We build survey and inspection aircraft to order, one customer at a time, mostly for utilities and survey firms.
We need an electric quadcopter of our own with a steerable camera and room for each customer's instruments.

1. Volume: 20 a year, each with its own instrument fit of up to 1 kg, carried under cover.
2. Take-off mass of 12 kg at most, instruments included. Full thrust at least 1.5 times that weight, for gusts.
3. 30 minutes of hover on one charge, without the instruments.
4. Customers already own hard-case packs: 22.2 V, 11 Ah, 100 A, 195 x 80 x 43 mm, 1.25 kg, an XT90 plug in the middle of one end, with recesses 36 mm apart for its socket's screw heads, and a finger grip at the other. One person changes them in the field without tools.
5. Losing one pack or one flight controller must not bring the aircraft down.
6. Ready to fly, it goes into a van rack bay 1.8 m square and 350 mm high.
7. The camera sees from 10 degrees above the horizon to straight down, and 150 degrees to either side of the nose. It stays at least 50 mm off the ground.
8. It takes a firm landing on all four feet at twice its weight.
9. It works in light rain and in air from 0 to 40 °C.
10. Control, video, mobile data and ADS-B radios all work with the covers on, some of them with built-in aerials. Lights show from the ground which way it faces.
11. A bent arm or leg is exchanged on the bench without cutting the body open.
12. Works cost of 9,000 euro with bought electronics, and 5,000 euro for all shaping tools together. We are a small sheet and machining shop with two fitters, and have no lay-up room or curing oven.

**Design reasoning**

**Lift first**

At the 12 kg limit the aircraft weighs 118 N, and 1.5 times that is 177 N, or 44 N a rotor. I size each rotor for 50 N. A 666 mm propeller sweeps 0.348 m², so the ideal power at 50 N is 50^1.5 / √(2 × 1.225 × 0.348) = 383 W. With a figure of merit of 0.7 that is about 550 W at the shaft, and at 3,300 rpm 1.6 N m. A flat 86 mm outrunner of 190 rpm per volt is rated for that at 33 A, without gearing. It needs 3,300/190 + 33 × 0.1 = 20.7 V, which a 22.2 V pack gives. The speed controller is good for 40 A.

Larger blades would hover more cheaply. But the fuselage lies between the rotors, which stand 950 mm apart, and in plan the blade tips pass it by about 40 mm. Blades of 29 inches would leave about 5 mm, so I stay at 666.

My mass budget is 9.0 kg with packs and camera. Hover then takes 22 N a rotor, 449 W of ideal power in all, and about 900 W from the packs if half of it reaches the air. Two of the customers' packs hold 488 Wh. One alone, with the aircraft 1.25 kg lighter, would give about 20 minutes, so there are two.

**An H that leaves the belly free**

An X frame brings four arms together in the middle, 672 mm from each rotor, just where the packs should lie for balance. I choose an H: two cross beams at nose and tail, joined by two longerons 80 mm apart. The belly below the longerons stays free for the packs.

The beams are 20 x 20 x 2 mm aluminium tube. At full thrust the moment at a clamp is 50 N × 435 mm = 21.8 N m. The section through the locating hole in the beam's floor has a modulus of about 700 mm³, so it sees 31 MPa against a yield near 240. Stiffness is the harder question. An arm's rate is 3 × 69,000 × 7,872 / 435³ = 20 N/mm; with about 0.55 kg at its end it swings near 30 Hz, below the hover speed of 37 turns a second. A 30 mm tube would lift that above full speed, but adds 0.36 kg and takes about two minutes of hover. I keep the 20 mm tube, have the propellers balanced, and stand the flight controllers on soft mounts. Carbon tube would save about 0.27 kg over both beams; aluminium costs less, and the longeron doubles as heat sink for the video transmitter.

Each beam lies in two milled clamps under 4 mm caps. The clamp block ends 1 mm below the beam's top, so the cap presses on the beam and not on the block. A dowel in each clamp locates it, one in a round hole and one in a slot. The deck is broken at both beams, so a beam lifts straight out with its pods and legs.

The legs stand 386 mm from the middle, inboard of the motors. That shortens the landing lever and leaves the pods' undersides to the lamps. At twice 12 kg each foot takes 59 N, and the beam sees 59 × 346 = 20.4 N m, slightly less than in flight. Two M4 screws go through a leg's plug and the beam's floor into the plug that carries the motor plate, so one pair ties leg, beam and pod together.

**Shells that let radio through**

A carbon laminate shell would be stiff and light. We can't lay one up, and it would screen the modem and transponder, whose aerials are built in. Injection moulds for a body over 1.2 m long are far beyond the tooling money. So hull and canopy are 1.5 mm polycarbonate, each vacuum-formed over one plug, then routed and drilled. That asks for creases of 3.5 mm radius between the facets and 3 degrees of draft on the hull's sides.

Polycarbonate grows more than the aluminium frame: (68 − 23) × 10⁻⁶ × 940 mm × 40 K = 1.7 mm. A rigid bond would load the thin sheet, so sponge strips and an elastic adhesive join hull and deck. The canopy's screws have 4.5 mm holes for M3.

Deck, bulkheads and battery bay are 2 mm phenolic laminate, cut flat, with tabs that locate them for bonding. It insulates under the boards, and weighs about half as much as aluminium of that thickness. Pods, feet, clips and gimbal shells are printed in nylon; at 20 to 160 pieces a year no mould pays.

**Packs from the side**

Packs under the canopy would mean undoing screws at every change. Slung below, they would stand in the rain and crowd the camera. They slide in through the right flank instead, side by side, each in a lane 1 mm wider than itself, onto a floating XT90 socket. The cover has a quarter-turn latch. Its wave spring, 15 N/mm squeezed by 3.3 mm, pulls with 50 N on a foam gasket and on two pads that hold the packs in.

Each pack feeds the power board through its own ideal diode, so a dead pack can't drain the good one. At 12 kg hover takes about 900 × (12/9)^1.5 = 1,390 W, or 62 A from one pack, against 90 A in its plug. Two flight controllers have a regulator, compass and satellite receiver each. A changeover board passes the first one's throttle signals while its heartbeat lasts, and then the second's.

**The camera ball**

The ball is 90 mm across and hangs under the forebody, 52 mm off the ground. Direct-drive motors turn it. Its leads come down through the hollow pan motor, and the camera's cable goes in through the tilt pivot. Spinning up about 0.3 kg at 40 mm radius to 120 degrees a second in 0.1 s takes 0.01 N m; the pan motor gives 0.12. In tilt, 0.1 kg that sits 10 mm off the axis takes 0.01 N m of the motor's 0.06. A ball bearing carries the side away from the tilt motor, so the ball doesn't hang from one end. Hard stops on both axes protect the leads.

The neck is 84 mm long for the sake of the view. With the ball 50 mm higher, on legs 42 mm shorter, the forebody would hide what lies more than about 9 degrees up straight ahead, and beyond about 135 degrees of pan the belly would hide the horizon. Neck and legs weigh 0.1 kg more for it, which the budget must hold. The ball also sways more on its soft mounts, so the steadiness of the picture is to be tested.

**Leads, assembly and service**

Each pod's two supply wires and signal lead run over the deck in open saddles, through a slot in the beam's inner wall and along inside it. They are threaded before their plugs go on. The motor plate is 3 mm aluminium and cools the speed controller under it.

The hull gets its aerials, vent and switch first, then the bay, bulkheads, longerons with clamps, and deck. Beams, legs and pods follow, then gimbal, boards and radios, and the canopy on eight screws. The propellers go on last. To change an arm, the fitter takes off the canopy and two caps, pulls the plugs and lifts the beam out.

**Against the brief**

1. Instruments: missed so far. The mass is met, with 1 kg spread over the deck under the canopy, but no mounts or supply socket are set aside, and the room for each customer's set is still to be checked. A tray with mounts and a fused socket must be added, and its place worked out.
2. Mass: not shown yet with two packs or three, to be weighed; with two it is 10.0 kg with instruments by the budget, and about 11.0 if the aluminium, polycarbonate and phenolic pieces come out as heavy as I fear. The third pack under 3 makes these 11.25 and 12.25 kg, before the parachute, so the heavier case misses unless it loses the weight named under 3. Thrust: 200 N, 1.7 times the weight at 12 kg, by calculation, and about 184 N or 1.56 times in the thinner air of 40 °C; to be tested. Packs that sag below 20.7 V no longer give all of it.
3. Hover: missed. 488 Wh / 900 W is 33 minutes to empty packs, to be tested. With a fifth kept for landing it is 26, which misses. If the bare aircraft weighs 10.0 kg, it is 28 even to empty packs. It needs a third pack and, with it, at most 10.7 kg bare: 0.8 × 733 Wh / 1,167 W is 30 minutes. The bay is full with two, so a third lane, socket and diode have to be drawn. If frame and shells can't lose 0.55 kg and the parachute's mass, three packs miss the time as well, and the buyer must choose between time and mass.
4. Packs: met, without tools; a lane is 81 x 43.5 mm for a pack of 80 x 43, and the socket's screws stand 36 mm apart.
5. One pack or one controller lost: provided for, to be tested once the circuits of the power and changeover boards are drawn. On one pack the pilot must fly gently, since full thrust takes 132 A. With two packs aboard, the flight controllers must therefore be set to cap the draw at the plug's 90 A once one is lost; that leaves 200 × (90/132)^(2/3) = 155 N. With the third pack under 3, two are left at 66 A each and need no cap. The changeover board is single, and a lost rotor still brings the aircraft down. Against that it needs a parachute with its own supply and a trigger that also cuts the rotors' power, to be sized, given a place and drop-tested.
6. Rack: met as drawn, at 1,616 mm square over the blades and 347 mm high. That leaves 3 mm for tolerances; if the first one built stands higher, the antenna's stalk must be shortened.
7. Camera: the travel is met, with 170 degrees each way and from 20 up to 90 down. The ground clearance isn't shown: of the 52 mm drawn, the beams' bending takes 29 × 346³ / (3 × 69,000 × 7,872) = 0.7 at 12 kg, and longerons and soft mounts take more. That sag is to be worked out, and the neck shortened if less than 50 is left. The view past the body is met by calculation. Straight ahead the chin is 96 mm above the ball's centre and 296 mm away, which leaves 18 degrees up; at 150 degrees of pan the belly's edge is 40 mm above and 206 mm away, which leaves 11. Legs and pods still stand in the picture, and there the view is missed: a front leg hides about 3 degrees of pan near 59, and more at its foot, and a rear pod hides what lies more than about 7 degrees up between 143 and 150. The rear blades sweep across the view above about 8 degrees from 126 on. The pilot can turn the aircraft to see past them, but the miss stays open until the buyer says whether that will do; if not, the legs must fold up out of the view in flight and the rotors stand higher.
8. Landing: met on four feet by calculation, with 29 MPa in the beam and at most 59 × 475 / 637 = 44 MPa in a longeron, against a yield near 240. A landing on one foot of a beam multiplies the force at the near clamp by (386 + 40)/80 = 5.3, and is to be tested.
9. Rain and heat: to be tested. Seals, a vent and a drain serve it; the motors stay open.
10. Radios: to be tested. Lights: green in front and blue-white behind; whether they can be told apart from the ground by day is to be tested, and sets the lamps' power.
11. Arms and legs: met; the spare is a whole beam with its bonded plugs and legs. The pods move over to it, and their leads are threaded afresh and get new plugs.
12. Cost: not costed; the aircraft must be priced against 9,000 euro and the shaping tools against 5,000 before release. Formed shells on two plugs, stock tube, flat-cut plate and printed nylon serve it.

The arm's 30 Hz is the weak spot I watch most: every start runs through it. Before release the swing must be measured and the fatigue at the hole in the beam's floor worked out from it; if that fails, the beam must be stiffer.

**It can still fall**

The changes under 1, 3 and 5 are not yet in the model that follows. All of them hold up its release, as does the buyer's answer under 7, and without those under 5 it must not fly over people.

design.py (build123d, millimetres) builds the pieces and their assembly, and ends with product, the parts list, where each made piece names the folder of its shop programs. Its other words: bodies: what moves as one, the first standing still; joins: how the copies of a body hold; joints: a tree, each at 0 in the pose drawn; after: joints that move first; holds_by: the pair that keeps a setting, or hand, or load; stops: copies that meet at the end of a range; cables: drawn only; order: each copy with the way it comes from, and how far; show: about six seconds of the product at work; comes_out: pulls right out; yearly: how many are made in a year; spec: the ratings, loads, sizes and flows of such a product; drives: what moves each axis; tools: tool points with their payload; balances: it walks, flies, swims or balances. Part 1 of 3:

FILE: design.py
"""The nose points to -y, the aircraft's left is +x."""
import math
from collections import namedtuple
from functools import cache

from build123d import *


UP = (Align.CENTER, Align.CENTER, Align.MIN)
DOWN = (Align.CENTER, Align.CENTER, Align.MAX)
SIDES = (-1, 1)
BOND, SPIGOT_BOND, PRINT_PLAY = 0.1, 0.2, 0.25  # a side: epoxy lines, and play round printed pieces
M25_CLEAR, M3_CLEAR, M4_CLEAR = 2.9, 3.4, 4.5
M3_SINK, M4_CORE = 6.8, 3.3
INSERT_D, INSERT_L = 4, 4  # brass heat-set insert M3
DOWEL_D, DOWEL_CLEAR = 3, 3.1
TAPPING_D, TAPPING_PILOT, TAPPING_CLEAR, TAPPING_HEAD = 2.2, 1.75, 2.7, 4.8

# ---- H frame
SPAN = 950  # between neighbouring rotors
HALF = SPAN / 2
TUBE = 20
TUBE_WALL, BEAM_WALL = 1.5, 2  # legs and longerons, cross beams
SPIGOT, PLUG_SPIGOT = (TUBE - 2 * wall - 2 * SPIGOT_BOND for wall in (TUBE_WALL, BEAM_WALL))
BEAM_Z = 225
BEAM_TOP, BEAM_BOTTOM = BEAM_Z + TUBE / 2, BEAM_Z - TUBE / 2
POD_ROOT = 53  # rotor axis to the beam's end
BEAM_L = SPAN - 2 * POD_ROOT
BEAM_SLOT = (44, 9)  # the harness enters here
LONGERON_X = 40
CLAMP_W, CLAMP_L, CLAMP_NECK, CLAMP_SPIGOT = 26, 41, 25, 30
CLAMP_FLOOR, CLAMP_GAP, CLAMP_SLOT, CLAMP_PITCH, CLAMP_THREAD = 2.5, 1, 20.3, 31, 12
CAP_T = 4
CLAMP_DOWEL_L, BEAM_DOWEL_SLOT = 6, 5  # a dowel in each clamp's floor locates the beam
LONGERON_L = SPAN - 2 * CLAMP_NECK
CORNER_R, LEAD_IN = 4.4, 1

# ---- legs
LEG_X = 386
FOOT, FOOT_T, FOOT_CORNER, FOOT_COLLAR, FOOT_SPIGOT, FOOT_SCREW_Z = 68, 6, 10, 20, 28, 36
LEG_L = BEAM_BOTTOM - FOOT_COLLAR
LEG_PLUG_L, LEG_SCREWS = 17, (-4, 4)  # the screws stand in line with the beam
GUSSET_T = 1
GUSSET = [(34, 10), (34, -10), (16, -18), (11, -33)]  # half outline about the crossing of leg and beam

# ---- fuselage; points are (x, y, z), plans (x, y), profiles (y, z)
WALL = 1.5
CREASE_R = 3.5  # the sheet wants a radius at each crease
DECK_T = 2
DECK_TOP = BEAM_TOP + DECK_T
SEAM = [(69, 528), (129, 138), (129, -203), (98, -460), (70, -625)]
FLANK_LEAN = 25
SPINE_REAR, SPINE_FRONT, BROW, NOSE = (51, 150, 328), (51, -199, 328), (36, -446, 307), (21, -704, 270)
SHOULDER_REAR, SHOULDER_FRONT, LAMP_TOP = (91, 140, 319), (91, -201, 319), (57, -623, 265)
TAIL_TOP, TAIL_HIP = (35, 525, 284), (63, 527, 250)
WEDGE_FOOT, WEDGE_CORNER = (93, -446, DECK_TOP), (63, -625, DECK_TOP)
LAMP_FACE = [(-625, DECK_TOP), (-622, 272)]
NOSE_FACE = [(-707, DECK_TOP), NOSE[1:]]
BEAK = [(-625, DECK_TOP), (-704, 268)]  # the canopy's edge rises to the tip
RIM = [(66, 528), (126, 140), (126, -203), (95, -460), (66, -625)]
HULL_DRAFT = 3
KEEL_Z = 137
TRANSOM = [(528, BEAM_TOP), (424, 154)]
BELLY_FRONT = [(-106, KEEL_Z), (-230, 208)]
FORE_KEEL = [(-165, 170), (-536, 193), (-625, BEAM_TOP)]
BILGE, BILGE_FOOT, QUARTER, HEEL = (121, 55, 147), (103, 0, KEEL_Z), (122, 145, 164), (58, 424, 154)
CHINE_REAR, CHINE_FOOT, CHINE_BEAM, CHINE_KEEL, CHIN = (121, -230, 208), (92, -165, 170), (94, -460, 217), (65, -460, 188), (45, -536, 193)
BEAM_NOTCH, DECK_BREAK = TUBE + 0.8, TUBE / 2 + 1.5
PLATE_T = 2  # bulkheads, shelves, trays, fins
FORE_BULKHEAD_Y, AFT_BULKHEAD_Y = -340, 300
DECK_TAB_X, DECK_TAB = 72, 16  # the bulkheads' tabs in the deck
RIM_STRIP = (6, 8)  # width and height
SEAL_W, SEAL_IN, SEAL_T, BEAM_SEAL_T, SEAL_FIT = 5, 0.3, 2, 4.5, 1.3  # the canopy's edge stands SEAL_FIT over the deck

# ---- fins, seam and nose
FIN_ROOT = [(45, 232), (32, 520)]
FIN_TIP = [(316, 33), (234, 50)]  # along the root, and above it
FIN_SPLAY = 17
FIN_TABS, FIN_TAB, FIN_SLOT = (70, 210), (20, 5), (24, 3)
ROD_D, ROD_BEND, ROD_OFF, ROD_Z, ROD_ENDS = 3, 20, 1.7, 236.6, (515, -620)
CLIP_Y = (508, 209, -336, -613)
CLIP_W, CLIP_T, CLIP_SCREW = 7, 2, 7  # the screw stands CLIP_SCREW up the flank
LUG_W, LUG_DEPTH, LUG_H, LUG_PEG, LUG_PEG_IN = 12, 15, 10, 4, 9
LAMP_AT, LAMP_HOLE, LENS_T = (50.5, 259), 6, 1.5
NOSE_LENS = [(7, 6), (-11, 9), (8.5, -15.5)]  # about the lamp
NOSE_BAR, NOSE_BAR_D, NOSE_BAR_Z = 132, 6, 233.8
PILOT_D, PILOT_L, PILOT_Z, PILOT_FRONT, PILOT_HOOD = 8, 22, 242, -650, 12
MAST_Y, MAST_D, MAST_H, MAST_THREAD, MAST_STUD, MAST_BORE = 110, 26, 8, 12, 10, 6
MAST_PITCH, MAST_RELIEF, MAST_CHAMFER = 1, (10.5, 2), 0.8
MAST_DOWEL_AT, MAST_DOWEL_L = (0, -9.5), 12  # points the compasses forward
PUCK_D, PUCK_H = 60, 11
STUB_AT, STUB_D, STUB_L, STUB_STUD = (250, 149), 5, 32, 8
VENT_AT, VENT_D, VENT_H, VENT_THREAD = (25, 142), 18, 7, 8
SWITCH_UP = 58  # up the middle of the transom, reached from behind and below the blades

# ---- XT90 and XT60 plugs; in their frame z runs out along the leads, y is up, and plus is the sign of the plus pin's x
Plug = namedtuple("Plug", "width height pitch pin plus pins_back nose length")
XT90, XT60 = Plug(21, 10, 10.9, 3.8, -1, 24.6, 10.5, 15), Plug(15.5, 8, 7.2, 2.7, 1, 7.7, 7.5, 16)

# ---- battery bay
BAY_Z, BAY_W, BAY_H, BAY_R = 182, 164, 44.5, 4  # opening behind the cover, its sill level with the shelf
COVER = [(126, 28), (-138, 28), (-138, -16), (-58, -33), (126, -33)]  # forward, up
COVER_T, COVER_LIP, LIP_PLAY, COVER_RIB, RIB_DEPTH = 2, 3, 0.5, 3, 13
GASKET_T, GASKET_FIT, GASKET_W, GASKET_HEEL = 3, 2, 4, 7  # the heel centres the gasket's push on the latch
LATCH_AT, LATCH_TURN, GRIP = -14, 90, (28, 45, 12)
SPINDLE_D, SPINDLE_FLATS, SPINDLE_SOCKET, GRIP_SCREW_Z, GRIP_SCREW_SEAT = 14, 10, 10.5, 6.5, -11
CAM_L, CAM_W, CAM_T, CAM_RAMP, CAM_STOP = 60, 16, 6, 2, 10
LATCH_SPRING, LATCH_FLOAT = (20, 15, 3.3), 0.8  # the spring takes up this much error either way
O_RING, O_RING_GROOVE, O_RING_Z = (11, 2), (11.3, 2.7), -5
PACK, PACK_END, PACK_Y, SHELF_Z = (195, 80, 43), 95, 41.5, 160  # the packs butt on the end stop at PACK_END
PACK_LEAD_IN, PACK_FUNNEL, PACK_HOLLOW, PACK_LIP = 3, 1.5, (20, 36, 30), (3, 12)
SHELF_END, SHELF_TABS, SHELF_TAB, END_STOP_TABS, END_STOP_TAB, DIVIDER_X = 106, (-55, 55), 30, (-73, 0, 73), 10, -98
JOIST_X, JOIST_H, JOIST_TAB = 30, 17, 9
PACK_POST, PACK_POST_Y, PACK_POST_END = (16, 24), 69, PACK_END - PACK[0] - GASKET_FIT
BAY_ROOM, JOIST_Z = PACK[2] + 0.5, SHELF_Z - PLATE_T - JOIST_H / 2
SOCKET_BODY, SOCKET_PITCH, SOCKET_FLOAT = (46, 14, 6), 36, 1  # XT90 panel socket
SOCKET_GROMMET, SOCKET_SCREW = (7, 10, 4, 1), (9, 1.5, 5)  # hole, flange, bore, lip; head, its height, thread
SOCKET_HATCH, SOCKET_HATCH_X = (30, 48), 99  # a worn socket comes out through the deck

# ---- rotor pod; about the rotor axis, +y outboard, z = 0 on the motor plate
POD_PLAN = [(14, -POD_ROOT), (45, -18), (45, 20), (15, 52)]
POD_TIP, POD_KEEL, POD_BOTTOM, POD_WALL = (4, 67, -17), (21, 54), -25, 1.6
POD_WINDOW, POD_WINDOW_Y = (34, 56), 11
MOTOR_PLATE_T = 3
TIP_SCREWS, SIDE_SCREWS, ROOT_SCREWS, INNER_SCREWS = ([(side * x, y) for side in SIDES] for x, y in ((11, 46), (33, -12), (11, -43.5), (11, -29)))
POD_SCREWS, PLUG_SCREWS = TIP_SCREWS + SIDE_SCREWS, ROOT_SCREWS + INNER_SCREWS  # those under the motor are countersunk
PLUG_L, PLUG_END, PLUG_WING, PLUG_WING_Y, PLUG_WING_T, PLUG_CHANNEL, PLUG_FLOOR = 45, -24, 15, -48, 11, 11, 6.5
PLUG_STEP_Y = PLUG_WING_Y + 1.5  # the step under the head leaves a wall behind the wings' fillets
LEAD_Y, LEAD_GROMMET = 30, (11, 14, 8, 1.2)  # hole, flange, bore, lip
POD_LENS_H, POD_LENS_WALL = 7, 1.2
POD_LENS_RIM, POD_LENS_BASE = (20.5, -43, 53), (14, -26, 47)  # half width, inner end, outer end
LENS_SCREWS = [(0, -20.5), (0, 43.5)]
LAMP_BOARD, LAMP_BOARD_Y, LAMP_BOARD_T, LAMP_PAD_Y = (20, 72), 11.5, 1, 20
ESC, ESC_Y, ESC_LAMP_SOCKET, ESC_LAMP_Y = (18, 38, 8), 2, (8, 4.5, 3), -8
BULLET, BULLET_PITCH, BULLET_AT = (5, 12), 5.2, (15, -10.2)  # sleeved 3.5 bullet sockets

# ---- motor and propeller; z = 0 on the motor plate
MOTOR_D, MOTOR_BASE_D, CAN_Z, CROWN_Z, HUB_D, HUB_TOP = 86, 80, (5, 16), (18, 20, 26), 30, 32
MOTOR_PCD, PROP_PCD, PROP_PILOT = 36, 23, 10  # four M4 in the base, four M3 in the hub
SLOTS, POLES, STATOR_D, STATOR_BORE, STATOR_Z = 36, 42, 79, 52, (7, 14)
ROTOR_BEARING, ROTOR_BEARING_Z = (15, 24, 5), (3, 13)  # 6802
PROP_D, PROP_HUB_T, PROP_CAP_D, PROP_CAP_T, PROP_CAP_BOSS, PROP_CAP_CHAMFER = 666, 6, 31, 2, (13, 1.5), 0.5
PROP_HOLE_D, PROP_HOLE_R = 2, 25
# radius, leading edge (across, height), trailing edge (across, height), thickness; heights over the hub's underside
BLADE = [(12, 14, 3, -14, 3, 5.8), (30, 13.5, 3.5, -13.5, 3, 5.8), (48, 14, 5, -14, 1.5, 5.5), (66, 16, 6.5, -26, -4, 5.2),
         (86, 18, 7.5, -36, -9, 5), (110, 19.5, 8.5, -40, -10.5, 4.8), (150, 20, 9, -38, -7, 4.2), (200, 19, 9.5, -32, -2.5, 3.6),
         (250, 17, 10, -23, 3, 2.9), (295, 13.5, 10.5, -17, 6.5, 2.2), (320, 9, 10.5, -13, 8, 1.6), (PROP_D / 2, 0, 10, -8, 9.2, 0.8)]
# name, side, end, hand (1 is anticlockwise from above), angle of the blades
ROTORS = [("front right", -1, -1, -1, 124), ("front left", 1, -1, 1, 51), ("rear right", -1, 1, 1, 78), ("rear left", 1, 1, -1, 110)]

# ---- gimbal; about the ball's centre, looking along -y
BALL_AT, BALL_R, BALL_WALL, BALL_HALF = (0, -240, 97), 45, 2, 26
PAN, TILT = -20, 30
ARM_IN, ARM_OUT, NECK_R, NECK_Z, ROOF_T, GIMBAL_HOLE = 27, 30, 38, (24, 108), 3, 80  # the long neck lets the camera see past the belly
GIMBAL_MOTOR_H, GIMBAL_STATOR_H, GIMBAL_BORE, GIMBAL_PCD, PAN_MOTOR_D, TILT_MOTOR_D = 16, 5, 7, 19, 35, 28
DRIVER_D, DRIVER_T = 26, 1.2
TILT_BEARING, PIVOT_D, PIVOT_BORE, PIVOT_FLANGE, PIVOT_SCREW_Y = (8, 16, 5), 10, 5, (29, 1.5), 11  # 688
PIVOT_REGISTER = TILT_BEARING[1]  # the pivot goes through the yoke's arm with its bearing on
LID_D, LID_T, LID_PCD, LID_SCREWS = 61, 3.5, 54, (0, 120, 240)
ARM_BOSS, PHASE_HOLE, PIVOT_CHAMFER = 2.5, 5, 0.4
BALL_GAP, YOKE_LAND = 1, 0.8  # the yoke's edges round the ball end in a land
CAMERA, CAMERA_X, CAMERA_SCREW_Y, CHEEK_SCREW_Y = (24, 36, 28), 18, 14, 20
WINDOW_D, WINDOW_T, WINDOW_FACE = 26, 2, 43
PAN_RANGE, TILT_RANGE = (-170, 170), (-20, 90)
PAN_STOP_R, PAN_STOP_H, TILT_STOP_R, TILT_PIN, TILT_TRACK, OVERTRAVEL = 31, 12, 20, (3, 8), 2, 4  # hard stops save the leads
GIMBAL_PLATE, CABLE_HOLE = (56, 70), 25
GIMBAL_DAMPERS = [(sx * 20, sy * 21) for sx in SIDES for sy in SIDES]
GIMBAL_PLATE_Z = BALL_AT[2] + NECK_Z[1] + GIMBAL_MOTOR_H
DAMPER_D, DAMPER_H = 10, BEAM_TOP - GIMBAL_PLATE_Z - PLATE_T

# ---- electrics on the deck
STANDOFF_H, BOARD_T, BOARD_CORNER, BOARD_HOLE_D, LAMP_HOLE_D = 8, 1.6, 2, 3.2, 2.7
BOARD_Z = DECK_TOP + STANDOFF_H
POWER_BOARD, POWER_BOARD_Y, POWER_HOLES = (120, 96), 0, (22, 43)
HARNESS_X, BEAM_LANE_X = 48, 9  # a pod's three leads on the deck, and where they enter the beam
PACK_HEADERS = [(36, side * 22) for side in SIDES]
ROTOR_HEADERS = [(sx * HARNESS_X, sy * 40) for _, sx, sy, _, _ in ROTORS]
POWER_PLUGS = {"logic": [(-2, side * 42) for side in SIDES], "payload": (-54, 0), "sense": [(42, 0), (52, 0)], "stop": (-30, 0)}
SWITCH_BOARD, SWITCH_BOARD_Y, SWITCH_HOLES = (84, 64), 110, (22, 26)
SWITCH_PLUGS = {"A": (-20, -17), "B": (20, -17), "12 V": (-34, 0), "nose": (-34, 14), "pods": [(x, 15) for x in (-19.5, 19.5, -6.5, 6.5)]}
TRAY, TRAY_Y = (140, 92), -150
TRAY_DAMPERS = [(sx * 62, TRAY_Y + sy * 36) for sx in SIDES for sy in SIDES]
TRAY_TOP = DECK_TOP + DAMPER_H + PLATE_T
KEYED_SOCKET, PLUG_PITCH = (12, 5, 5), (20, 9)
TRANSMITTER, TRANSMITTER_AT = (30, 42, 14), (LONGERON_X, 420, BEAM_TOP)  # on the bare longeron, which is its heat sink
# length, width, height; its columns of sockets, each from front to rear; where the copies stand. A and B are the two flight controllers
MODULES = {
    "Flight controller": ((44, 84, 15), [("gimbal", "power", "receiver", "satellite", "changeover"), ("compass", "link", "transponder", "modem", "sense")],
                          [(side * 26, TRAY_Y, TRAY_TOP) for side in SIDES]),
    "Logic regulator": ((22, 38, 10), [("out", "in")], [(-78, -44, DECK_TOP), (-78, 0, DECK_TOP)]),
    "Payload regulator": ((26, 52, 12), [("in", "gimbal", "video", "modem", "lamps")], [(-78, 52, DECK_TOP)]),
    "Satellite receiver": ((34, 44, 10), [("data", "aerial")], [(side * 72, 122, DECK_TOP) for side in SIDES]),
    "Modem": ((56, 60, 16), [("power", "A", "B")], [(0, 200, DECK_TOP)]),
    "Control receiver": ((26, 42, 12), [("A", "B", "aerial")], [(0, 262, DECK_TOP)]),
    "Video transmitter": (TRANSMITTER, [("aerial", "power", "gimbal", "pilot")], [TRANSMITTER_AT]),
    "Transponder": ((40, 50, 16), [("A", "B")], [(0, 322, DECK_TOP)]),
    "Gimbal controller": ((36, 56, 10), [("A", "B", "video", "power", "head", "pan")], [(0, -310, DECK_TOP)]),
}
PACK_LEAD, ESC_LEAD = 4.5, 3.3  # silicone wire, 10 and 14 AWG
SADDLE_WALL, SADDLE_MOUTH, SADDLE_Y = 1.5, 2.6, (-320, -215, 215, 320)
HARNESS_Z = DECK_TOP + SADDLE_WALL + (ESC_LEAD + 0.1) / 2
DECK_RIM, DECK_SPINE = 16, 54
DECK_SIDE_WINDOWS = [(-425, -352), (-322, -200), (165, 288), (316, 380)]
DECK_MIDDLE_WINDOWS = [(-605, -510), (-HALF, -355), (-205, -60), (-32, 32), (375, HALF)]


# ======== shapes that several pieces share

def facet(a, b, c):
    """The plane through three corners, facing +x."""
    normal = (Vector(b) - Vector(a)).cross(Vector(c) - Vector(a))
    return Plane(a, z_dir=normal if normal.X > 0 else -normal)


def ramps(*profile):
    """Planes across x through a side profile, which runs aft along the top and forward along the bottom."""
    return [Plane((0, *a), x_dir=(1, 0, 0), z_dir=(0, a[1] - b[1], b[0] - a[0])) for a, b in zip(profile, profile[1:])]


def flanks(plan, z, lean):
    """Planes that stand on a plan which runs forward, and lean in by an angle."""
    out = [Vector(a[1] - b[1], b[0] - a[0], 0).normalized() for a, b in zip(plan, plan[1:])]
    return [Plane((*a, z), z_dir=n + Vector(0, 0, math.tan(math.radians(lean)))) for a, n in zip(plan, out)]


def faceted(planes, bottom, top, inset=0):
    """A symmetric convex body between two heights, inside the given planes by inset."""
    with BuildPart() as body:
        with Locations((0, 0, bottom)):
            Box(SPAN, 2 * SPAN, top - bottom, align=UP)
        for plane in planes:
            at, out = plane.origin, plane.z_dir
            for side in SIDES if out.X > 1e-6 else (1,):
                split(bisect_by=Plane((side * at.X, at.Y, at.Z), z_dir=(side * out.X, out.Y, out.Z)).offset(-inset), keep=Keep.BOTTOM)
    return body.part


def rounded(planes, bottom, top, inset):
    """The same body with its creases rounded; the cuts at the two heights stay sharp."""
    with BuildPart() as body:
        add(faceted(planes, bottom - CREASE_R, top + CREASE_R, CREASE_R))
        offset(amount=CREASE_R - inset, kind=Kind.ARC)
        split(bisect_by=Plane.XY.offset(bottom), keep=Keep.TOP)
        split(bisect_by=Plane.XY.offset(top), keep=Keep.BOTTOM)
    return body.part


def mirrored(half):
    """A whole outline from its +x half."""
    return [*half, *((-x, y) for x, y in reversed(half))]


def half_width(plan, y):
    a, b = next((a, b) for a, b in zip(plan, plan[1:]) if a[1] >= y >= b[1])
    return a[0] + (b[0] - a[0]) * (y - a[1]) / (b[1] - a[1])


def seat(plane, y, z, side=1):
    """A frame on a side facet at (y, z), with its z pointing out and its x level."""
    at, out = plane.origin, plane.z_dir
    x = at.X - ((y - at.Y) * out.Y + (z - at.Z) * out.Z) / out.X
    out = Vector(side * out.X, out.Y, out.Z)
    return Plane((side * x, y, z), x_dir=Vector(0, 0, 1).cross(out), z_dir=out)


def on_circle(diameter, angles=(45, 135, 225, 315)):
    return [(diameter / 2 * math.cos(math.radians(a)), diameter / 2 * math.sin(math.radians(a))) for a in angles]


def corners(pitch, y=0):
    return [(sx * pitch[0], y + sy * pitch[1]) for sx in SIDES for sy in SIDES]


def plug_face(size, inset=0):
    """The keyed outline of an XT plug: the two corners beside the minus pin are cut off."""
    with BuildSketch() as face:
        Rectangle(size.width, size.height)
        chamfer([corner for corner in face.vertices() if corner.X * size.plus < 0], size.height / 4)
        if inset:
            offset(amount=-inset, kind=Kind.INTERSECTION)
    return face.sketch


TAIL_DECK = ramps(SPINE_REAR[1:], TAIL_TOP[1:])[0]
BEAK_PLANE = ramps(*BEAK)[0]
LAMP_PLANE = ramps(*LAMP_FACE)[0]
CANOPY_FACETS = [
    *flanks(SEAM, DECK_TOP, FLANK_LEAN), LAMP_PLANE,
    *ramps(BROW[1:], SPINE_FRONT[1:], SPINE_REAR[1:], TAIL_TOP[1:], (SEAM[0][1], DECK_TOP)),
    facet(SPINE_REAR, SPINE_FRONT, SHOULDER_FRONT), facet(SPINE_FRONT, SHOULDER_FRONT, LAMP_TOP),
    facet(SPINE_REAR, SHOULDER_REAR, TAIL_TOP), facet(SHOULDER_REAR, TAIL_HIP, TAIL_TOP)]
WEDGE_FACETS = [
    *ramps(*NOSE_FACE, BROW[1:], SPINE_FRONT[1:], (SPINE_FRONT[1] - 10, DECK_TOP)),
    facet(SPINE_FRONT, BROW, WEDGE_FOOT), facet(BROW, NOSE, WEDGE_CORNER)]
HULL_SIDES = flanks(RIM, BEAM_TOP, -HULL_DRAFT)
BILGE_FACET, QUARTER_FACET = facet(BILGE, (BILGE[0], 0, BILGE[2]), BILGE_FOOT), facet(BILGE, QUARTER, HEEL)
BELLY_FACETS = [
    *HULL_SIDES[:3], BILGE_FACET, QUARTER_FACET, facet(QUARTER, (*RIM[0], BEAM_TOP), HEEL),
    *ramps(*TRANSOM), *ramps((0, KEEL_Z), *BELLY_FRONT)]
FOREBODY_FACETS = [
    *HULL_SIDES[1:], facet(CHINE_REAR, CHINE_FOOT, CHINE_BEAM), facet(CHINE_BEAM, CHINE_KEEL, CHIN),
    *ramps(*FORE_KEEL), *ramps((BELLY_FRONT[0][0], BEAM_TOP), BELLY_FRONT[0])]


@cache
def canopy_form(inset, bottom):
    """The solid canopy: a broad body that ends in the two lamp faces, and a wedge that runs on to the nose."""
    with BuildPart() as form:
        for facets in (CANOPY_FACETS, WEDGE_FACETS):
            add(rounded(facets, bottom, 2 * BEAM_Z, inset))
    return form.part


@cache
def hull_form(inset, top, body=rounded):
    """The solid hull: a deep belly and a shallow forebody."""
    with BuildPart() as form:
        for facets in (BELLY_FACETS, FOREBODY_FACETS):
            add(body(facets, 0, top, inset))
    return form.part


def seam_frame(y, side):
    """On the deck's edge: x outward, z up."""
    out = next(p for p, b in zip(flanks(SEAM, DECK_TOP, 0), SEAM[1:]) if y >= b[1]).z_dir
    return Plane((side * half_width(SEAM, y), y, DECK_TOP), x_dir=(side * out.X, out.Y, 0), z_dir=(0, 0, 1)).location


def fin_frame(side):
    """In the middle of a fin: x aft along its root, y up."""
    front, rear = (Vector(side * x, y, TAIL_DECK.origin.Z - (y - TAIL_DECK.origin.Y) * TAIL_DECK.z_dir.Y / TAIL_DECK.z_dir.Z) for x, y in FIN_ROOT)
    rise = TAIL_DECK.z_dir + Vector(side * math.tan(math.radians(FIN_SPLAY)), 0, 0)
    return Plane(front, x_dir=rear - front, z_dir=(rear - front).cross(rise)).location


def fin_slot_frame(side, along):
    at, run = (fin_frame(side) * Pos(along, -WALL / 2)).position, fin_frame(side).x_axis.direction
    return Pos(at) * Rot(0, 0, math.degrees(math.atan2(run.Y, run.X)))


SEAM_FRAMES = [seam_frame(y, side) for side in SIDES for y in CLIP_Y]
CLIP_FACE = Rot(0, 90 - FLANK_LEAN, 0) * Pos(-CLIP_SCREW, 0, 0)  # on the canopy's outside, in a seam frame
LUG_FACE = CLIP_FACE * Pos(0, 0, -WALL - BOND)
LAMP_FRAMES = [Plane((side * LAMP_AT[0], LAMP_PLANE.origin.Y - (LAMP_AT[1] - DECK_TOP) * LAMP_PLANE.z_dir.Z / LAMP_PLANE.z_dir.Y, LAMP_AT[1]),
                     x_dir=(1, 0, 0), z_dir=LAMP_PLANE.z_dir).location for side in SIDES]
BAY = seat(HULL_SIDES[1], 0, BAY_Z, -1).location
LATCH = BAY * Pos(LATCH_AT, 0, 0)
STUB_FRAMES = [seat(QUARTER_FACET, *STUB_AT, side).location for side in SIDES]
VENT_FRAME = seat(BILGE_FACET, *VENT_AT, -1).location
SWITCH_FRAME = ramps(*TRANSOM)[0].location * Pos(0, math.dist(*TRANSOM) - SWITCH_UP)
DRAIN_AT, DRAIN_D = (0, 0, KEEL_Z), 4
MAST = Pos(0, MAST_Y, SPINE_REAR[2])
BAY_BULKHEAD_Y = (BAY_W + PLATE_T) / 2
CLAMP_AT = [(sx * LONGERON_X, sy * HALF) for sx in SIDES for sy in SIDES]
LUG_PEGS = [tuple((frame * Pos(-LUG_PEG_IN, 0, 0)).position)[:2] for frame in SEAM_FRAMES]
BOARD_POSTS = corners(POWER_HOLES, POWER_BOARD_Y) + corners(SWITCH_HOLES, SWITCH_BOARD_Y)
GIMBAL_POSTS = [(x, BALL_AT[1] + y) for x, y in GIMBAL_DAMPERS]
ALONG_X = Rot(0, 90, 0)  # turns z onto +x
FLIP = Rot(180, 0, 0)


# ======== fuselage

@cache
def make_hull():
    with BuildPart() as hull:
        add(hull_form(0, BEAM_TOP - BOND))
        add(hull_form(WALL, DECK_TOP), mode=Mode.SUBTRACT)
        with Locations(*[(0, side * HALF, BEAM_Z) for side in SIDES]):
            Box(BEAM_L, BEAM_NOTCH, BEAM_NOTCH, mode=Mode.SUBTRACT)
        with Locations(BALL_AT):
            Cylinder(GIMBAL_HOLE / 2, NECK_Z[1], align=UP, mode=Mode.SUBTRACT)
        with BuildSketch(Plane(BAY)):
            RectangleRounded(BAY_W, BAY_H, BAY_R)
        extrude(amount=2 * WALL, both=True, mode=Mode.SUBTRACT)
        for frame, diameter in HULL_HOLES:
            with Locations(frame):
                Cylinder(diameter / 2, 4 * WALL, mode=Mode.SUBTRACT)
    return hull.part


HULL_HOLES = [*((frame, 6.2) for frame in STUB_FRAMES), (VENT_FRAME, VENT_THREAD + 0.2), (SWITCH_FRAME, 6.2), (Pos(DRAIN_AT) * FLIP, DRAIN_D)]
CANOPY_HOLES = [*((frame * CLIP_FACE, M4_CLEAR) for frame in SEAM_FRAMES), *((frame, LAMP_HOLE) for frame in LAMP_FRAMES), (MAST, MAST_THREAD + 0.2),
                (MAST * Pos(MAST_DOWEL_AT), DOWEL_D + 0.2)]


@cache
def make_canopy():
    with BuildPart() as canopy:
        add(canopy_form(0, DECK_TOP + SEAL_FIT))
        add(canopy_form(WALL, BEAM_TOP), mode=Mode.SUBTRACT)
        split(bisect_by=BEAK_PLANE, keep=Keep.BOTTOM)
        with BuildSketch(*[Plane(fin_slot_frame(side, along)) for side in SIDES for along in FIN_TABS]):
            SlotOverall(*FIN_SLOT)
        extrude(amount=3 * WALL, both=True, mode=Mode.SUBTRACT)
        for frame, diameter in CANOPY_HOLES:
            with Locations(frame):
                Cylinder(diameter / 2, 4 * WALL, mode=Mode.SUBTRACT)
    return canopy.part


def make_fin():
    lift = 0.35  # the splayed edge clears the canopy
    with BuildPart() as fin:
        with BuildSketch(Plane.XY.offset(-PLATE_T / 2)):
            Polygon((0, lift), (math.dist(*FIN_ROOT) + 2, lift), *FIN_TIP, (0, 1.5), align=None)
            with Locations(*[(along, 0) for along in FIN_TABS]):
                Rectangle(FIN_TAB[0], 2 * FIN_TAB[1])
        extrude(amount=PLATE_T)
    return fin.part


@cache
def deck_plan():
    with BuildSketch() as plan:
        Polygon(*mirrored(SEAM[::-1]), align=None)
        for front, rear in DECK_SIDE_WINDOWS:
            for side in SIDES:
                with BuildSketch(mode=Mode.SUBTRACT) as window:
                    outline = [(DECK_SPINE, front), (half_width(SEAM, front) - DECK_RIM, front), (half_width(SEAM, rear) - DECK_RIM, rear), (DECK_SPINE, rear)]
                    Polygon(*[(side * x, y) for x, y in outline[::side]], align=None)
                    fillet(window.vertices(), 6)
        for front, rear in DECK_MIDDLE_WINDOWS:
            with Locations((0, (front + rear) / 2)):
                RectangleRounded(2 * LONGERON_X - TUBE - 4, rear - front, 8, mode=Mode.SUBTRACT)
        with Locations(*[(SOCKET_HATCH_X, side * PACK_Y) for side in SIDES]):
            RectangleRounded(*SOCKET_HATCH, 3, mode=Mode.SUBTRACT)
        with Locations((TRANSMITTER_AT[0], TRANSMITTER_AT[1] - TRANSMITTER[1] / 2 - 1)):
            RectangleRounded(TRANSMITTER[0] + 2, 2 * TRANSMITTER[1], 3, align=(Align.CENTER, Align.MIN), mode=Mode.SUBTRACT)
        with Locations(*[(side * DECK_TAB_X, y) for side in SIDES for y in (FORE_BULKHEAD_Y, -BAY_BULKHEAD_Y, BAY_BULKHEAD_Y, AFT_BULKHEAD_Y)]):
            Rectangle(DECK_TAB + 2 * BOND, PLATE_T + 2 * BOND, mode=Mode.SUBTRACT)
        with Locations(*CLAMP_AT):
            RectangleRounded(CLAMP_W + 2, CLAMP_L + 2, 2, mode=Mode.SUBTRACT)
        with Locations(BALL_AT[:2]):
            Circle(CABLE_HOLE / 2, mode=Mode.SUBTRACT)
        with Locations(*BOARD_POSTS, *GIMBAL_POSTS, *TRAY_DAMPERS):
            Circle(M3_CLEAR / 2, mode=Mode.SUBTRACT)
        with Locations(*LUG_PEGS):
            Circle(LUG_PEG / 2 + PRINT_PLAY, mode=Mode.SUBTRACT)
    return plan.sketch


def deck_panel(front, rear):
    """The deck is broken at both beams, and open from there to the saddles, so that a beam lifts out of its clamps with its unplugged leads."""
    with BuildPart() as panel:
        with BuildSketch():
            add(deck_plan())
            with Locations((0, (front + rear) / 2)):
                Rectangle(SPAN, rear - front, mode=Mode.INTERSECT)
        extrude(amount=DECK_T)
    return panel.part


def make_deck():
    return deck_panel(-HALF + DECK_BREAK, HALF - DECK_BREAK)


def make_nose_deck():
    return deck_panel(-SPAN, -HALF - DECK_BREAK)


def make_tail_deck():
    return deck_panel(HALF + DECK_BREAK, SPAN)


def make_harness_saddle():
    """An open clip on the deck; a pod's three soft leads are pushed in at the top, one after the other."""
    room = (XT60.pitch + ESC_LEAD + 2 * PRINT_PLAY, ESC_LEAD + 0.1)
    with BuildPart() as saddle:
        with BuildSketch(Plane.XZ), Locations((0, HARNESS_Z - DECK_TOP)):
            RectangleRounded(*(size + 2 * SADDLE_WALL for size in room), 0.5)
            SlotOverall(*room, mode=Mode.SUBTRACT)
            Rectangle(SADDLE_MOUTH, 2 * room[1], align=(Align.CENTER, Align.MIN), mode=Mode.SUBTRACT)
        extrude(amount=4, both=True)
    return saddle.part


def bulkhead(y, bay=False):
    """A cross frame that follows the hull at station y; it lies flat, with its y as the height."""
    narrow = y + math.copysign(PLATE_T / 2, y)
    station = Plane.XZ.offset(-narrow)
    outline = station.to_local_coords(section(hull_form(WALL + BOND, BEAM_TOP, faceted), station))
    floor = outline.bounding_box().min.Y
    with BuildPart() as frame:
        with BuildSketch(Plane.XY.offset(-PLATE_T / 2)) as sketch:
            add(outline)
            fillet([corner for corner in sketch.vertices() if corner.Y < BEAM_TOP - 1], CREASE_R)
            with Locations((0, BEAM_TOP)):
                Rectangle(2 * LONGERON_X + TUBE + 2 * BOND, 2 * TUBE + 2 * BOND, mode=Mode.SUBTRACT)
            for side in SIDES:
                with Locations((side * DECK_TAB_X, BEAM_TOP)):
                    Rectangle(DECK_TAB, 2 * DECK_T)
                with Locations((side * (half_width(RIM, y) - WALL), BEAM_TOP)):
                    Rectangle(*(2 * size + 1 for size in RIM_STRIP), mode=Mode.SUBTRACT)
            if bay:
                with Locations(*[(x, z) for x in SHELF_TABS for z in (SHELF_Z - PLATE_T / 2, SHELF_Z + BAY_ROOM + PLATE_T / 2)]):
                    Rectangle(SHELF_TAB + 2 * BOND, PLATE_T + 2 * BOND, mode=Mode.SUBTRACT)
                with Locations(*[(side * JOIST_X, JOIST_Z) for side in SIDES]):
                    Rectangle(PLATE_T + 2 * BOND, JOIST_TAB + 2 * BOND, mode=Mode.SUBTRACT)
                with Locations(*[(x, BAY_Z) for x in (-68, 0, 68)]):
                    RectangleRounded(56, 28, 8, mode=Mode.SUBTRACT)
            else:
                with Locations((0, (floor + BEAM_BOTTOM) / 2)):
                    RectangleRounded(100, BEAM_BOTTOM - floor - 20, 6, mode=Mode.SUBTRACT)
            with Locations((0, floor)):
                Circle(3, mode=Mode.SUBTRACT)  # limber hole to the drain
        extrude(amount=PLATE_T)
    return frame.part


def make_fore_bulkhead():
    return bulkhead(FORE_BULKHEAD_Y)


def make_front_bay_bulkhead():
    return bulkhead(-BAY_BULKHEAD_Y, bay=True)


def make_rear_bay_bulkhead():
    return bulkhead(BAY_BULKHEAD_Y, bay=True)


def make_aft_bulkhead():
    return bulkhead(AFT_BULKHEAD_Y)


def seam_rod_path():
    """Corners of the rod's centre line on the left side, from the tail forward."""
    plan = [(x + ROD_OFF, y) for x, y in SEAM]
    return [Vector(half_width(plan, y), y, 0) for y in (ROD_ENDS[0], *(y for _, y in SEAM[1:-1]), ROD_ENDS[1])]


def make_seam_rod():
    with BuildPart() as rod:
        with BuildLine() as path:
            FilletPolyline(*seam_rod_path(), radius=ROD_BEND)
        with BuildSketch(Plane(path.line @ 0, z_dir=path.line % 0)):
            Circle(ROD_D / 2)
        sweep()
    return rod.part


def make_seam_clip():
    """A saddle under the canopy screw, whose toe holds the seam rod against the deck's edge."""
    lean, rod_z = math.radians(FLANK_LEAN), ROD_Z - DECK_TOP
    up, out = Vector(-math.sin(lean), math.cos(lean)), Vector(math.cos(lean), math.sin(lean))
    top, toe = up * (CLIP_SCREW + 3.2), ROD_OFF + ROD_D / 2 + 1.3
    with BuildPart() as clip:
        with BuildSketch(Plane.XZ):
            Polygon(up * 2.5, (ROD_OFF, rod_z), (ROD_OFF, -4), (toe - 1, -4), (toe, -3), (toe, 1), up * 3.2 + out * CLIP_T, top + out * CLIP_T, top, align=None)
            with Locations((ROD_OFF, rod_z)):
                Circle(ROD_D / 2 + 0.02, mode=Mode.SUBTRACT)
            with Locations((ROD_OFF, rod_z)):
                Rectangle(ROD_D + 0.04, 2 * ROD_D, align=(Align.CENTER, Align.MAX), mode=Mode.SUBTRACT)
        extrude(amount=CLIP_W / 2, both=True)
        with Locations(CLIP_FACE):
            Cylinder(M3_CLEAR / 2, 4 * CLIP_T, mode=Mode.SUBTRACT)
    return clip.part


def make_canopy_lug():
    lean = math.radians(FLANK_LEAN)
    foot = -(WALL + BOND) / math.cos(lean)
    with BuildPart() as lug:
        with BuildSketch(Plane.XZ):
            Polygon((foot, 0), (foot - LUG_H * math.tan(lean), LUG_H), (-LUG_DEPTH, LUG_H - 2), (-LUG_DEPTH, 0), align=None)
            Rectangle(2 * (SEAL_W + 2 * SEAL_IN), 2 * SEAL_FIT, mode=Mode.SUBTRACT)  # the seal runs on under its toe
        extrude(amount=LUG_W / 2, both=True)
        with Locations((-LUG_PEG_IN, 0, 0)):
            Cylinder(LUG_PEG / 2, DECK_T - 0.2, align=DOWN)
        with Locations(LUG_FACE):
            Cylinder(INSERT_D / 2, INSERT_L + 1.5, align=DOWN, mode=Mode.SUBTRACT)
    return lug.part


def make_nose_insert():
    """Closes the beak from below, and carries the dark strip and the pilot's camera."""
    back = SEAM[-1][1] - 0.3
    bar_y = back - NOSE_BAR_D / 2
    with BuildPart() as insert:
        add(rounded(WEDGE_FACETS, DECK_TOP, 2 * BEAM_Z, WALL + BOND))
        split(bisect_by=BEAK_PLANE, keep=Keep.BOTTOM)
        split(bisect_by=BEAK_PLANE.offset(-3), keep=Keep.TOP)
        split(bisect_by=Plane.XZ.offset(-back), keep=Keep.TOP)
        with Locations((0, bar_y, NOSE_BAR_Z)):
            Box(NOSE_BAR - 24, NOSE_BAR_D - 1, NOSE_BAR_D, align=UP)
            Cylinder(NOSE_BAR_D / 2 - 0.3, NOSE_BAR - 2, rotation=(0, 90, 0))
        with Locations(*[(side * x, bar_y, NOSE_BAR_Z - 0.8) for side in SIDES for x in (10, NOSE_BAR / 2 - 3)]):
            Cylinder(NOSE_BAR_D / 2, 7.5)
        with BuildSketch(Plane.XZ.offset(-back)):
            with Locations((0, PILOT_Z)):
                Circle(PILOT_HOOD / 2)
        extrude(amount=back - PILOT_FRONT)
        with Locations(Pos(0, PILOT_FRONT, PILOT_Z) * Rot(90, 0, 0)):
            Cylinder(PILOT_D / 2 - 1, 2, align=DOWN, mode=Mode.SUBTRACT)
            with Locations((0, 0, -1)):
                Cylinder(PILOT_D / 2 + PRINT_PLAY, 2 * PILOT_L, align=DOWN, mode=Mode.SUBTRACT)
    return insert.part


def make_nose_lens():
    with BuildPart() as lens:
        with BuildSketch(Plane.XY.offset(-LENS_T / 2)) as outline:
            Polygon(*NOSE_LENS, align=None)
            fillet(outline.vertices(), 0.8)
        extrude(amount=LENS_T)
    return lens.part


def make_antenna_stalk():
    with BuildPart() as stalk:
        Cylinder(MAST_D / 2, MAST_H, align=UP)
        Cylinder(MAST_RELIEF[0] / 2, MAST_RELIEF[1], align=DOWN)
        with Locations((0, 0, -MAST_RELIEF[1])):
            Cylinder(MAST_THREAD / 2, MAST_STUD - MAST_RELIEF[1], align=DOWN)  # M12 x 1
        chamfer(stalk.edges().sort_by(Axis.Z)[0], MAST_CHAMFER)
        Cylinder(MAST_BORE / 2, 4 * MAST_STUD, mode=Mode.SUBTRACT)
        with Locations(MAST_DOWEL_AT):
            Hole(DOWEL_D / 2)
    return stalk.part


# ======== battery bay

COVER_FACE = GASKET_FIT + COVER_T
GRIP_Z = COVER_FACE + LATCH_FLOAT
CAM_FACE = -RIB_DEPTH - LATCH_FLOAT


def inside_bay(depth, z):
    """The x of a plane that lies parallel to the hull's side, at a height."""
    return seat(HULL_SIDES[1].offset(depth), 0, z, -1).origin.X


def bay_plate(z):
    """Floor or roof of the bay; one end of the latch cam turns into its slot."""
    mouth = inside_bay(-COVER_LIP - LATCH_FLOAT, z)
    with BuildPart() as plate:
        with BuildSketch():
            with Locations(((mouth + SHELF_END) / 2, 0)):
                RectangleRounded(SHELF_END - mouth, BAY_W, 3)
            with Locations(*[(x, 0) for x in SHELF_TABS]):
                Rectangle(SHELF_TAB, BAY_W + 2 * PLATE_T)
                Rectangle(SHELF_TAB + 2 * BOND, PLATE_T + 2 * BOND, mode=Mode.SUBTRACT)  # for the divider
            with Locations(*[(PACK_END + PLATE_T / 2, y) for y in END_STOP_TABS]):
                Rectangle(PLATE_T + 2 * BOND, END_STOP_TAB + 2 * BOND, mode=Mode.SUBTRACT)
            with Locations(*[(PACK_END + PLATE_T, side * PACK_Y) for side in SIDES]):
                Rectangle(SOCKET_HATCH[0], SOCKET_BODY[0] + 1, align=(Align.MIN, Align.CENTER), mode=Mode.SUBTRACT)
            with Locations(*[(x, side * PACK_Y) for x in (-2 * JOIST_X, 0, 2 * JOIST_X) for side in SIDES]):
                RectangleRounded(48, 54, 8, mode=Mode.SUBTRACT)
            with Locations((inside_bay(CAM_FACE, z + PLATE_T), -LATCH_AT)):
                RectangleRounded(CAM_T + 1.5, 48, 1.5, align=(Align.MIN, Align.CENTER), mode=Mode.SUBTRACT)
        extrude(amount=PLATE_T)
    return plate.part


def make_battery_shelf():
    return bay_plate(SHELF_Z - PLATE_T)


def make_bay_roof():
    return bay_plate(SHELF_Z + BAY_ROOM)


def make_shelf_joist():
    """Carries the shelf from bulkhead to bulkhead."""
    with BuildPart() as joist:
        with BuildSketch(Plane.XY.offset(-PLATE_T / 2)):
            Rectangle(BAY_W, JOIST_H)
            Rectangle(BAY_W + 2 * PLATE_T, JOIST_TAB)
        extrude(amount=PLATE_T)
    return joist.part


def make_bay_divider():
    """With the bulkheads it gives each pack a lane of its own, 1 wider than the pack."""
    with BuildPart() as divider:
        with BuildSketch(Plane.XY.offset(-PLATE_T / 2)):
            with Locations((DIVIDER_X, 0)):
                Rectangle(PACK_END - BOND - DIVIDER_X, BAY_ROOM, align=(Align.MIN, Align.CENTER))
            with Locations(*[(x, 0) for x in SHELF_TABS]):
                Rectangle(SHELF_TAB, BAY_ROOM + 2 * PLATE_T)
            with GridLocations(2 * JOIST_X, 0, 3, 1):
                SlotOverall(50, 20, mode=Mode.SUBTRACT)
        extrude(amount=PLATE_T)
    return divider.part


def make_end_stop():
    with BuildPart() as stop:
        with BuildSketch():
            Rectangle(BAY_W - 2, BAY_ROOM)
            with Locations(*[(y, 0) for y in END_STOP_TABS]):
                Rectangle(END_STOP_TAB, BAY_ROOM + 2 * PLATE_T)
            with Locations(*[(side * PACK_Y, 0) for side in SIDES]):
                RectangleRounded(XT90.width + 2 * SOCKET_FLOAT, XT90.height + 2 * SOCKET_FLOAT, 1, mode=Mode.SUBTRACT)
                with GridLocations(SOCKET_PITCH, 0, 2, 1):
                    Circle(SOCKET_GROMMET[0] / 2, mode=Mode.SUBTRACT)
        extrude(amount=PLATE_T)
    return stop.part


def make_bay_cover():
    """z = 0 on the hull's side. A deep rib spreads the latch's pull along the gasket, and two padded posts keep the packs against the end stop."""
    lip, rib = (BAY_W - 2 * LIP_PLAY, BAY_H - 2 * LIP_PLAY), (BAY_W - 6, 2 * (CAM_W / 2 + CAM_STOP))
    back = Plane.XY.offset(GASKET_FIT)
    with BuildPart() as cover:
        with BuildSketch(back) as outline:
            Polygon(*COVER, align=None)
            fillet(outline.vertices(), 2)
        extrude(amount=COVER_T)
        chamfer(cover.edges().group_by(Axis.Z)[-1], 0.6)
        for (width, height), depth in ((lip, COVER_LIP), (rib, RIB_DEPTH)):
            with BuildSketch(back):
                RectangleRounded(width, height, BAY_R)
                RectangleRounded(*(size - 2 * COVER_RIB for size in rib), BAY_R - COVER_RIB, mode=Mode.SUBTRACT)
            extrude(amount=-GASKET_FIT - depth)
        with BuildSketch(back), Locations((LATCH_AT, 0)):
            Circle(SPINDLE_D / 2 + COVER_RIB)
            Rectangle(2 * COVER_RIB, rib[1] - COVER_RIB)
        extrude(amount=-GASKET_FIT - RIB_DEPTH)
        with BuildSketch(back), Locations(*[(LATCH_AT + side * (CAM_W + CAM_STOP) / 2, side * (CAM_W + CAM_STOP) / 2) for side in SIDES]):
            Rectangle(CAM_STOP, CAM_STOP)  # the cam's stops, shut and open
        extrude(amount=CAM_FACE - CAM_T - GASKET_FIT)
        with BuildSketch(back), Locations(*[(side * PACK_POST_Y, 0) for side in SIDES]):
            RectangleRounded(*PACK_POST, 4)
            RectangleRounded(*(size - 4 for size in PACK_POST), 2, mode=Mode.SUBTRACT)
        extrude(amount=-30)
        split(bisect_by=Plane(BAY.inverse() * Plane.YZ.offset(PACK_POST_END).location), keep=Keep.BOTTOM)
        with Locations(Pos(LATCH_AT, 0, -RIB_DEPTH) * FLIP):
            CounterSinkHole(SPINDLE_D / 2 + PRINT_PLAY, SPINDLE_D / 2 + 1, counter_sink_angle=40)
    return cover.part


def make_bay_gasket():
    """Soft closed-cell foam; squeezed by a third it pushes 18 kPa, which with the two pads is the latch spring's 50 N."""
    with BuildPart() as gasket:
        with BuildSketch():
            with Locations((-GASKET_HEEL / 2, 0)):
                RectangleRounded(BAY_W + 2 * GASKET_W + GASKET_HEEL, BAY_H + 2 * GASKET_W, BAY_R + GASKET_W)
            RectangleRounded(BAY_W, BAY_H, BAY_R, mode=Mode.SUBTRACT)
        extrude(amount=GASKET_T)
    return gasket.part


def make_pack_pad():
    with BuildPart() as pad:
        with BuildSketch():
            RectangleRounded(*PACK_POST, 4)
        extrude(amount=GASKET_T)
    return pad.part


GRIP_SCREW = Pos(0, GRIP_SCREW_SEAT, GRIP_Z + GRIP_SCREW_Z) * Rot(90, 0, 0)


def spindle_end(play):
    with BuildSketch() as end:
        Circle(SPINDLE_D / 2 + play)
        Rectangle(2 * SPINDLE_D, SPINDLE_FLATS + 2 * play, mode=Mode.INTERSECT)
    return end.sketch

def make_latch_grip():
    """An upright quarter-turn grip on the spindle's flats, with a cross screw from below and the spring in its back."""
    with BuildPart() as grip:
        with BuildSketch(Plane.XY.offset(GRIP_Z)):
            RectangleRounded(*GRIP[:2], 2)
        extrude(amount=GRIP[2])
        chamfer(grip.edges().group_by(Axis.Z)[-1], 1)
        with Locations(*[(0, y, GRIP_Z + GRIP[2]) for y in (10, 13, 16)]):
            Box(GRIP[0], 1.2, 1.6, mode=Mode.SUBTRACT)  # thumb ribs
        with Locations((0, 0, COVER_FACE)):
            Cylinder(LATCH_SPRING[0] / 2 + 0.3, LATCH_SPRING[2], align=UP, mode=Mode.SUBTRACT)
        with BuildSketch(Plane.XY.offset(GRIP_Z)):
            add(spindle_end(PRINT_PLAY))
        extrude(amount=SPINDLE_SOCKET, mode=Mode.SUBTRACT)
        with Locations(GRIP_SCREW):
            Cylinder(6.2 / 2, GRIP[1], align=UP, mode=Mode.SUBTRACT)
            Cylinder(M3_CLEAR / 2, -GRIP_SCREW_SEAT, align=DOWN, mode=Mode.SUBTRACT)
            Cylinder(2.2 / 2, 27, align=DOWN, mode=Mode.SUBTRACT)  # tapping screw 2.9
    return grip.part


def make_latch_cam():
    """A bar on a spindle; its ramped ends turn into the slots of the bay's floor and roof."""
    flats_z = COVER_FACE + LATCH_SPRING[2] - 1
    with BuildPart() as cam:
        with BuildSketch(Plane.XY.offset(CAM_FACE - CAM_RAMP)) as bar:
            SlotOverall(CAM_L, CAM_W, rotation=90)
        extrude(amount=CAM_RAMP - CAM_T)
        extrude(bar.sketch, amount=CAM_RAMP, taper=60)
        with Locations((0, 0, CAM_FACE - CAM_RAMP)):
            Cylinder(SPINDLE_D / 2, flats_z - CAM_FACE + CAM_RAMP, align=UP)
        with BuildSketch(Plane.XY.offset(flats_z)):
            add(spindle_end(0))
        extrude(amount=GRIP_Z + SPINDLE_SOCKET - flats_z)
        chamfer(cam.edges().group_by(Axis.Z)[-1], 0.6)
        with BuildSketch(Plane.XY.offset(O_RING_Z)):
            Circle(SPINDLE_D)
            Circle(O_RING_GROOVE[0] / 2, mode=Mode.SUBTRACT)
        extrude(amount=O_RING_GROOVE[1] / 2, both=True, mode=Mode.SUBTRACT)
        with Locations(GRIP_SCREW):
            Cylinder(M3_CLEAR / 2, GRIP[1], mode=Mode.SUBTRACT)
    return cam.part


# ======== frame and legs

def square_tube(length, wall=TUBE_WALL):
    with BuildPart() as tube:
        with BuildSketch(Plane.YZ):
            Rectangle(TUBE, TUBE)
            Rectangle(TUBE - 2 * wall, TUBE - 2 * wall, mode=Mode.SUBTRACT)
        extrude(amount=length / 2, both=True)
    return tube.part


BEAM_LEG_HOLES = [(side * LEG_X + x, 0) for side in SIDES for x in LEG_SCREWS]


def make_cross_beam():
    with BuildPart() as beam:
        add(square_tube(BEAM_L, BEAM_WALL))
        with BuildSketch(Plane.XZ):
            SlotOverall(*BEAM_SLOT)
        extrude(amount=-TUBE, mode=Mode.SUBTRACT)
        with BuildSketch():
            with Locations((-LONGERON_X, 0)):
                Circle(DOWEL_CLEAR / 2)
            with Locations((LONGERON_X, 0)):
                SlotOverall(BEAM_DOWEL_SLOT, DOWEL_CLEAR)
            with Locations(*BEAM_LEG_HOLES):
                Circle(M4_CLEAR / 2)
        extrude(amount=-TUBE, mode=Mode.SUBTRACT)
    return beam.part


def make_longeron():
    return square_tube(LONGERON_L)


LEG_HOLE_X = FOOT_SCREW_Z - FOOT_COLLAR - LEG_L / 2


def make_leg():
    """Lies along x, with its foot end toward -x."""
    with BuildPart() as leg:
        add(square_tube(LEG_L))
        with Locations((LEG_HOLE_X, 0, 0)):
            Cylinder(M3_CLEAR / 2, TUBE, align=UP, mode=Mode.SUBTRACT)
    return leg.part


def make_leg_plug():
    """The leg's spigot, screwed through the beam's floor into the arm plug; z = 0 on the beam's underside."""
    with BuildPart() as plug:
        Box(SPIGOT, SPIGOT, LEG_PLUG_L, align=DOWN)
        chamfer(plug.edges().group_by(Axis.Z)[0], LEAD_IN)
        with Locations(*[(0, y) for y in LEG_SCREWS]):
            Hole(M4_CLEAR / 2)
    return plug.part


def make_gusset():
    with BuildPart() as gusset:
        with BuildSketch(Plane.XY.offset(-GUSSET_T / 2)):
            Polygon(*mirrored(GUSSET[::-1]), align=None)
        extrude(amount=GUSSET_T)
    return gusset.part


FOOT_SCREW = Pos(0, SPIGOT / 2, FOOT_SCREW_Z) * Rot(-90, 0, 0)


def make_foot():
    with BuildPart() as foot:
        with BuildSketch() as sole:
            Rectangle(FOOT, FOOT)
            chamfer(sole.vertices(), FOOT_CORNER)
            fillet(sole.vertices(), 4)
        extrude(amount=FOOT_T)
        chamfer(foot.edges().group_by(Axis.Z)[0], 1)
        Box(TUBE, TUBE, FOOT_COLLAR, align=UP)
        Box(SPIGOT, SPIGOT, FOOT_COLLAR + FOOT_SPIGOT, align=UP)
        chamfer(foot.edges().group_by(Axis.Z)[-1], LEAD_IN)
        with Locations(FOOT_SCREW):
            Cylinder(INSERT_D / 2, INSERT_L + 4, align=DOWN, mode=Mode.SUBTRACT)
    return foot.part


def clamp_plan():
    """The block round the beam, and a spigot along +y for the longeron."""
    end = CLAMP_NECK + CLAMP_SPIGOT
    with BuildSketch() as plan:
        Polygon(*mirrored([(CLAMP_W / 2, -CLAMP_L / 2), (CLAMP_W / 2, CLAMP_L / 2), (SPIGOT / 2, CLAMP_L / 2), (SPIGOT / 2, end - LEAD_IN), (SPIGOT / 2 - LEAD_IN, end)]), align=None)
        fillet([v for v in plan.vertices() if abs(v.Y - CLAMP_L / 2) < 0.01 and abs(v.X) < TUBE / 2], CORNER_R)
    return plan.sketch


CLAMP_BOTTOM, CLAMP_TOP = -TUBE / 2 - CLAMP_FLOOR, TUBE / 2 - CLAMP_GAP
CLAMP_SCREWS = [(0, side * CLAMP_PITCH / 2) for side in SIDES]


def make_beam_clamp():
    with BuildPart() as clamp:
        with BuildSketch(Plane.XY.offset(CLAMP_BOTTOM)):
            add(clamp_plan())
        extrude(amount=CLAMP_TOP - CLAMP_BOTTOM)
        with Locations((0, 0, -TUBE / 2)):
            Box(CLAMP_W, CLAMP_SLOT, TUBE, align=UP, mode=Mode.SUBTRACT)
        for z, align in ((SPIGOT / 2, Align.MIN), (-SPIGOT / 2, Align.MAX)):
            with Locations((0, CLAMP_NECK, z)):
                Box(CLAMP_W, CLAMP_SPIGOT, TUBE, align=(Align.CENTER, Align.MIN, align), mode=Mode.SUBTRACT)
        with Locations(*[(x, y, CLAMP_TOP) for x, y in CLAMP_SCREWS]):
            Hole(M4_CORE / 2)
            Hole(4 / 2, CLAMP_THREAD)  # M4
        Hole(DOWEL_D / 2)
    return clamp.part


def make_clamp_cap():
    with BuildPart() as cap:
        with BuildSketch():
            RectangleRounded(CLAMP_W, CLAMP_L, 4)
            with Locations(*CLAMP_SCREWS):
                Circle(M4_CLEAR / 2, mode=Mode.SUBTRACT)
        extrude(amount=CAP_T)
    return cap.part


# ======== rotor pods

def plug_plan():
    """A spigot along -y for the beam, and a winged head under the motor plate."""
    tip = -POD_ROOT - PLUG_L
    with BuildSketch() as plan:
        Polygon(*mirrored([(PLUG_SPIGOT / 2 - LEAD_IN, tip), (PLUG_SPIGOT / 2, tip + LEAD_IN), (PLUG_SPIGOT / 2, PLUG_WING_Y), (PLUG_WING, PLUG_WING_Y), (PLUG_WING, PLUG_END)]), align=None)
        fillet([v for v in plan.vertices() if abs(v.Y - PLUG_WING_Y) < 0.01 and abs(v.X) < TUBE / 2], CORNER_R)
    return plan.sketch


PLUG_TOP, PLUG_BOTTOM = (PLUG_SPIGOT - TUBE) / 2, -TUBE
PLUG_HEAD_BOTTOM, PLUG_CHANNEL_Z = -MOTOR_PLATE_T - PLUG_WING_T, PLUG_TOP - PLUG_SPIGOT + PLUG_FLOOR
PLUG_LEG_HOLES = [(0, LEG_X - HALF + y) for y in LEG_SCREWS]


def make_arm_plug():
    with BuildPart() as plug:
        with BuildSketch(Plane.XY.offset(PLUG_BOTTOM)):
            add(plug_plan())
        extrude(amount=PLUG_TOP - PLUG_BOTTOM)
        for y, z, way in ((-POD_ROOT, -MOTOR_PLATE_T, (Align.MIN, Align.MIN)), (-POD_ROOT, PLUG_TOP - PLUG_SPIGOT, (Align.MAX, Align.MAX)),
                          (PLUG_STEP_Y, PLUG_HEAD_BOTTOM, (Align.MIN, Align.MAX))):
            with Locations((0, y, z)):
                Box(2 * TUBE, PLUG_L, TUBE, align=(Align.CENTER, *way), mode=Mode.SUBTRACT)
        with Locations((0, 0, PLUG_CHANNEL_Z)):
            Box(PLUG_CHANNEL, BEAM_L, TUBE, align=UP, mode=Mode.SUBTRACT)  # the harness runs here
        with Locations(*PLUG_SCREWS):
            Hole(3 / 2)  # M3
        with Locations(*PLUG_LEG_HOLES):
            Hole(4 / 2)  # M4
    return plug.part


def motor_plate_blank():
    with BuildSketch() as blank:
        Polygon(*mirrored([(POD_PLAN[0][0], POD_PLAN[0][1] + BOND), *POD_PLAN[1:]]), align=None)
        Circle(10, mode=Mode.SUBTRACT)
        with Locations(*on_circle(MOTOR_PCD)):
            Circle(M4_CLEAR / 2, mode=Mode.SUBTRACT)
        with Locations((0, LEAD_Y)):
            Circle(LEAD_GROMMET[0] / 2, mode=Mode.SUBTRACT)
        with Locations(*[(side * 29, 9) for side in SIDES]):
            SlotOverall(26, 14, rotation=90, mode=Mode.SUBTRACT)  # saves weight under the motor
    return blank.sketch


def make_motor_plate():
    with BuildPart() as plate:
        extrude(motor_plate_blank(), amount=-MOTOR_PLATE_T)
        with Locations(*TIP_SCREWS, *ROOT_SCREWS):
            Hole(M3_CLEAR / 2)
        with Locations(*SIDE_SCREWS, *INNER_SCREWS):
            CounterSinkHole(M3_CLEAR / 2, M3_SINK / 2, counter_sink_angle=90)
    return plate.part
